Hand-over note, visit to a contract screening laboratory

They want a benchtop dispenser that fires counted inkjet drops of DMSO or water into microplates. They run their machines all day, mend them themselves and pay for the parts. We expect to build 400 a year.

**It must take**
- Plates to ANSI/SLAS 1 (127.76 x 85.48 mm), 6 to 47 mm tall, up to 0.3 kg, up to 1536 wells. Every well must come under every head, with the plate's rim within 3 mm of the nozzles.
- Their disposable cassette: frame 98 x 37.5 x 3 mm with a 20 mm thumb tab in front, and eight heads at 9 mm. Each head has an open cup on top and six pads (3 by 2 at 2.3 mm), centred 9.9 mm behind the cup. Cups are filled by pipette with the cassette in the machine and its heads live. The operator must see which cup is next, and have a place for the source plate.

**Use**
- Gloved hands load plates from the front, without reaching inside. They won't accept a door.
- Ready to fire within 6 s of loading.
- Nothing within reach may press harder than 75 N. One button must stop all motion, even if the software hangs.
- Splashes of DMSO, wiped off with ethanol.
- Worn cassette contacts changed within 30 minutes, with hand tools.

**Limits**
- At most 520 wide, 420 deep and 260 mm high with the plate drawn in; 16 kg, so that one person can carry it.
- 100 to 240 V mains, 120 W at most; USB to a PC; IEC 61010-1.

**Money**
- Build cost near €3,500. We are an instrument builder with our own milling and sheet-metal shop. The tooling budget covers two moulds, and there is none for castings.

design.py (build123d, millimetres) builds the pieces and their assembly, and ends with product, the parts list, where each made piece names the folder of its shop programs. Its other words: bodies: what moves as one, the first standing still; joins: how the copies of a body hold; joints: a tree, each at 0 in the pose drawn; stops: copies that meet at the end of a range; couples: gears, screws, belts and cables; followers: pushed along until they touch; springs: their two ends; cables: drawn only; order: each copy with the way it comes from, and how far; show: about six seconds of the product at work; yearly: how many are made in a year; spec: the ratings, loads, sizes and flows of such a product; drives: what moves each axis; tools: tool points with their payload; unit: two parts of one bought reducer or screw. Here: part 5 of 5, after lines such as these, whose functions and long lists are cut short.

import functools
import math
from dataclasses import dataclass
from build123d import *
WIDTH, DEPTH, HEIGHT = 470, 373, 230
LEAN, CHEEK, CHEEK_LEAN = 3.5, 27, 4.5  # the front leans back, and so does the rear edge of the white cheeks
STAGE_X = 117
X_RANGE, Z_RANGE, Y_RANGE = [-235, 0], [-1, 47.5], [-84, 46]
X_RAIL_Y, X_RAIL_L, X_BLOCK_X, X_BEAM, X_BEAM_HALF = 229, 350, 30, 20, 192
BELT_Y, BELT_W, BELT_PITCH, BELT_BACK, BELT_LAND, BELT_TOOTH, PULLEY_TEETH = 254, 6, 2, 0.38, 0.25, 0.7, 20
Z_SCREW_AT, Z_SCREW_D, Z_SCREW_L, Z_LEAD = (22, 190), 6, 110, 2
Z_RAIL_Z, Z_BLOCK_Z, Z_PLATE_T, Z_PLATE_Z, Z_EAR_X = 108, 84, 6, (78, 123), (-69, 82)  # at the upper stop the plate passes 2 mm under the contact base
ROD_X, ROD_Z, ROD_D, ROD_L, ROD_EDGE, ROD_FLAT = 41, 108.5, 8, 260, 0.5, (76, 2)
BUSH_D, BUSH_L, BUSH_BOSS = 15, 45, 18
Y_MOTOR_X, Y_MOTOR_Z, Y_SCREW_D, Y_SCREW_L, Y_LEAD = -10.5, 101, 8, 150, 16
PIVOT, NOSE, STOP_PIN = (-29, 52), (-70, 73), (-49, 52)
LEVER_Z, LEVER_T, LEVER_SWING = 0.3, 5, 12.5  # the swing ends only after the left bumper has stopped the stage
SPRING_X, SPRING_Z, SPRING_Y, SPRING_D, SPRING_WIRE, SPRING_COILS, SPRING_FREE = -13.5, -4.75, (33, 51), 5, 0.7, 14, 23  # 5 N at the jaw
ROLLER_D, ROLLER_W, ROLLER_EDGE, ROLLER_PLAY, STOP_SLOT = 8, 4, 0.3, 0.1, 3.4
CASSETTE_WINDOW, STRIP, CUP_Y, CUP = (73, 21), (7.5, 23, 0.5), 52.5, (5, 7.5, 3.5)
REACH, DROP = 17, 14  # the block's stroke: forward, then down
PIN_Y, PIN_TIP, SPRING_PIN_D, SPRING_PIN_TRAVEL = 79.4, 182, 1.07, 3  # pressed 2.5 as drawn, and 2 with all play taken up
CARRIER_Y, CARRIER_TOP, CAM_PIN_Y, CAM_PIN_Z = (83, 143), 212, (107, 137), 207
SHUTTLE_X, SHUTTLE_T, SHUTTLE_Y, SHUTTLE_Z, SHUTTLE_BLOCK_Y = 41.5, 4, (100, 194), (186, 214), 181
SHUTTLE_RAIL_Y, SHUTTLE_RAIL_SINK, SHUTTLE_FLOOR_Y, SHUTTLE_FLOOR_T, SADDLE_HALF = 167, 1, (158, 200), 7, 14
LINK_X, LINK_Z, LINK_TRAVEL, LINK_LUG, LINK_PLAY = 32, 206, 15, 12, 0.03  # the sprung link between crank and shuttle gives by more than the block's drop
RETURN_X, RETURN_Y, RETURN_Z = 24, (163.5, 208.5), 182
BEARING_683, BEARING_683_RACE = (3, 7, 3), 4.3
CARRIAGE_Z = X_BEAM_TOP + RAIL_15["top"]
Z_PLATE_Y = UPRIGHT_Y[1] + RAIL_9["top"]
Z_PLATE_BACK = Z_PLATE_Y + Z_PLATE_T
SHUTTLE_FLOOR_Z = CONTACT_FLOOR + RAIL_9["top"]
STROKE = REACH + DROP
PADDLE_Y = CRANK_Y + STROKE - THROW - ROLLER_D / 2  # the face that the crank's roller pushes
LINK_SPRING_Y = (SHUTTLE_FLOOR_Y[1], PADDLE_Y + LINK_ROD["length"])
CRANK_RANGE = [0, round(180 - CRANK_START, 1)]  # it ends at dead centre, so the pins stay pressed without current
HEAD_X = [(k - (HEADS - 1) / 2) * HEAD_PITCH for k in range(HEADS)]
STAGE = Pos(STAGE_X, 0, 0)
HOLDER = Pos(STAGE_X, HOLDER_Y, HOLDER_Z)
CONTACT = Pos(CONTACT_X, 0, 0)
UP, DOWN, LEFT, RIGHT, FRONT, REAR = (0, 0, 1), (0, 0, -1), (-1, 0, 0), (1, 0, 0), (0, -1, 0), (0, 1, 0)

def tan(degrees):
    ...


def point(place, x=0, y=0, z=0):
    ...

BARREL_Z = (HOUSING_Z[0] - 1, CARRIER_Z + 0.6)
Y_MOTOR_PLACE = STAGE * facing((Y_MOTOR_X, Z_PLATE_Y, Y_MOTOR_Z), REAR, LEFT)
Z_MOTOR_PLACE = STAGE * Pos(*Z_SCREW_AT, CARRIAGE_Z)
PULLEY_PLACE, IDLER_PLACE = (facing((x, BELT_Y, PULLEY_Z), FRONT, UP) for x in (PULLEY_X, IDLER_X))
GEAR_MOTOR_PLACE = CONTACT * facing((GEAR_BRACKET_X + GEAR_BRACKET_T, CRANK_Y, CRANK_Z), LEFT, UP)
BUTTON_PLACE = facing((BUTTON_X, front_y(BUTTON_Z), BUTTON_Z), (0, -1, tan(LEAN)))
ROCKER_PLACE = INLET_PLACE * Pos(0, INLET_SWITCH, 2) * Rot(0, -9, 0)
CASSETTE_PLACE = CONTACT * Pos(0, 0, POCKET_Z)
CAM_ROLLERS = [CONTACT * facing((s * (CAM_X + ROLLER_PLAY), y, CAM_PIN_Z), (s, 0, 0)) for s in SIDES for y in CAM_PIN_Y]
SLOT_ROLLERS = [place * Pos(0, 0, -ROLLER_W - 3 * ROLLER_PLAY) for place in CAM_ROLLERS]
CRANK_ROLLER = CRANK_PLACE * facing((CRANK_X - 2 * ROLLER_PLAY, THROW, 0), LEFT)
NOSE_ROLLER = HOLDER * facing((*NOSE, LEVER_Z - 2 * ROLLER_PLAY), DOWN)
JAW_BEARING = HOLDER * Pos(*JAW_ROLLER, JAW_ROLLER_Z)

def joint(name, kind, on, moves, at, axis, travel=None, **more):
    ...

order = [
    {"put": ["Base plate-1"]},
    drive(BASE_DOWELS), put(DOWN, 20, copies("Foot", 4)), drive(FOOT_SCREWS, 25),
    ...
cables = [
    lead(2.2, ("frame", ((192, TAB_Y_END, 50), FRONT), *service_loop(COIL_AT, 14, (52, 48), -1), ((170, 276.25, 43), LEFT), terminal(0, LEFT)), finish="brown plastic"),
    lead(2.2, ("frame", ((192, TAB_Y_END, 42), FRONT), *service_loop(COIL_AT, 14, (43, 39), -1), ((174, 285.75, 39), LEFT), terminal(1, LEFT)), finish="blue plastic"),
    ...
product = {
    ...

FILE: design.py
    "joints": [
        joint("X", "slide", "frame", "X carriage", [STAGE_X, X_RAIL_Y, CARRIAGE_Z], RIGHT, X_RANGE),  # the controller goes past -225 only with Y forward, where the clamp opens
        joint("Z", "slide", "X carriage", "Z carriage", point(STAGE, 0, Z_PLATE_Y, Z_BLOCK_Z), UP, Z_RANGE),
        joint("Y", "slide", "Z carriage", "holder", point(STAGE, 0, Z_PLATE_BACK - BUSH_L / 2, ROD_Z), REAR, Y_RANGE),
        joint("clamp", "hinge", "holder", "clamp", point(HOLDER, *PIVOT, LEVER_Z), DOWN, [0, LEVER_SWING]),
        joint("X rotor", "hinge", "frame", "X rotor", point(PULLEY_PLACE), REAR),
        joint("idler", "hinge", "frame", "idler", point(IDLER_PLACE), REAR),
        joint("Z rotor", "hinge", "X carriage", "Z rotor", point(Z_MOTOR_PLACE), UP),
        joint("Y rotor", "hinge", "Z carriage", "Y rotor", point(Y_MOTOR_PLACE), REAR),
        joint("contact", "hinge", "frame", "crank", point(GEAR_MOTOR_PLACE), RIGHT, CRANK_RANGE),
        joint("shuttle", "slide", "frame", "shuttle", point(CONTACT, 0, SHUTTLE_BLOCK_Y, SHUTTLE_FLOOR_Z), FRONT, [0, STROKE]),
        joint("link", "slide", "shuttle", "pusher", point(CONTACT, LINK_X, (PADDLE_Y + SHUTTLE_FLOOR_Y[1]) / 2, LINK_Z), FRONT, [0, LINK_TRAVEL]),
        joint("block", "slide", "shuttle", "block", point(CONTACT, 0, CAM_PIN_Y[0], CAM_PIN_Z), (0, 1, -1), [0, round(math.hypot(DROP, DROP), 1) + 0.3]),
        joint("clamp roller", "hinge", "clamp", "clamp roller", point(NOSE_ROLLER, z=ROLLER_W / 2), UP),
        joint("jaw roller", "hinge", "clamp", "jaw roller", point(JAW_BEARING, z=BEARING_683[2] / 2), UP),
        joint("crank roller", "hinge", "crank", "crank roller", point(CRANK_ROLLER, z=ROLLER_W / 2), RIGHT),
        *[joint(f"cam roller {k}", "hinge", "block", f"cam roller {k}", point(place, z=ROLLER_W / 2), RIGHT) for k, place in enumerate(CAM_ROLLERS, 1)],
        *[joint(f"slot roller {k}", "hinge", "block", f"slot roller {k}", point(place, z=ROLLER_W / 2), RIGHT) for k, place in enumerate(SLOT_ROLLERS, 1)],
        joint("plungers", "slide", "block", "plungers", point(CONTACT, 0, PIN_Y, BARREL_Z[0]), UP, [0, SPRING_PIN_TRAVEL]),
        joint("power button", "slide", "frame", "button", point(BUTTON_PLACE), (0, 1, -tan(LEAN)), [0, 2.5]),
        joint("mains switch", "hinge", "frame", "rocker", point(ROCKER_PLACE), RIGHT, [0, 18]),
    ],
    "stops": [{"joint": "clamp", "at": at, "between": ["Clamp lever-1", "Stop pin-1"]} for at in (0, LEVER_SWING)]
             + [{"joint": "link", "at": at, "between": ["Pusher-1", stop]} for at, stop in ((0, "Shuttle floor-1"), (LINK_TRAVEL, "Right shuttle plate-1"))]
             + [{"joint": "contact", "at": CRANK_RANGE[1], "between": ["Crank-1", "Crank stop-1"]}],
    "couples": [
        {"follows": "X rotor", "drive": "X", "ratio": 360 / (PULLEY_TEETH * BELT_PITCH), "between": ["Pulley-1", "Belt clamp-1"], "belt": "Belt-1"},
        {"follows": "idler", "drive": "X rotor", "between": ["Idler-1", "Pulley-1"], "belt": "Belt-1"},
        {"follows": "Z rotor", "drive": "Z", "ratio": -360 / Z_LEAD, "between": ["Z lead screw-1", "Z nut-1"], "unit": True},
        {"follows": "Y rotor", "drive": "Y", "ratio": -360 / Y_LEAD, "between": ["Y lead screw-1", "Y nut-1"], "unit": True},
    ],
    "followers": [
        {"joint": "shuttle", "between": ["Pusher-1", "Crank roller-1"], "toward": -1},
        {"joint": "block", "between": ["Cam roller-3", "Right cam plate-1"], "toward": 1},
        {"joint": "plungers", "between": ["Spring pin plungers-1", "Cassette strips-1"], "toward": -1},
        {"joint": "clamp", "between": ["Clamp roller-1", "Strike plate-1"], "toward": -1},
    ],
    "springs": [
        {"copy": "Clamp spring-1", "from": ["holder", point(HOLDER, SPRING_X, SPRING_Y[0], SPRING_Z)], "to": ["clamp", point(HOLDER, SPRING_X, SPRING_Y[1], SPRING_Z)]},
        {"copy": "Link spring-1", "from": ["shuttle", point(CONTACT, LINK_X, LINK_SPRING_Y[0], LINK_Z)], "to": ["pusher", point(CONTACT, LINK_X, LINK_SPRING_Y[1], LINK_Z)]},
        {"copy": "Return spring-1", "from": ["shuttle", point(CONTACT, RETURN_X, RETURN_Y[0], RETURN_Z)], "to": ["frame", point(CONTACT, RETURN_X, RETURN_Y[1], RETURN_Z)]},
    ],
    "drives": [
        {"joint": "X", "by": ["X motor-1", "X rotor-1"], "rated": 26, "peak": 33, "speed": 250},
        {"joint": "Z", "by": ["Z motor-1", "Z lead screw-1"], "rated": 50, "peak": 60, "speed": 20},
        {"joint": "Y", "by": ["Y motor-1", "Y lead screw-1"], "rated": 20, "peak": 30, "speed": 150},
        {"joint": "contact", "by": ["Gear motor-1", "Gear motor shaft-1"], "rated": 0.5, "peak": 0.5, "speed": 180},  # by its current limit
    ],
    "tools": [{"on": "Plate holder-1", "at": point(HOLDER), "payload_kg": 0.3}],
    "cables": cables,
    "order": order,
    "show": [
        {"move": {"X": -215, "Y": -84}, "seconds": 1.2},
        {"move": {"X": -235}, "seconds": 0.3},
        {"move": {"X": -215}, "seconds": 0.3},
        {"move": {"X": -135, "Y": -73, "Z": 38, "contact": CRANK_RANGE[1]}, "seconds": 2},  # the plate's rear rim rises into the light beam, in front of the deck
        {"move": {"X": -119, "Y": -36.5, "Z": 39}, "seconds": 0.4},
        {"move": {"Y": 26.5}, "seconds": 0.6},
        {"move": {"X": -128}, "seconds": 0.2},
        {"move": {"Y": -36.5}, "seconds": 0.6},
        {"move": {"X": 0, "Y": 0, "Z": 0, "contact": 0}, "seconds": 2},
    ],
    "spec": {"size": [WIDTH, None, HEIGHT], "grams": 14100, "volts": 230, "watts": 120,
             "flows": [{"of": "water", "bar": 0, "in": point(CASSETTE_PLACE, HEAD_X[0], CUP_Y, 3), "out": point(CASSETTE_PLACE, HEAD_X[0], CUP_Y, -0.3), "bore": 0.4}]},
}
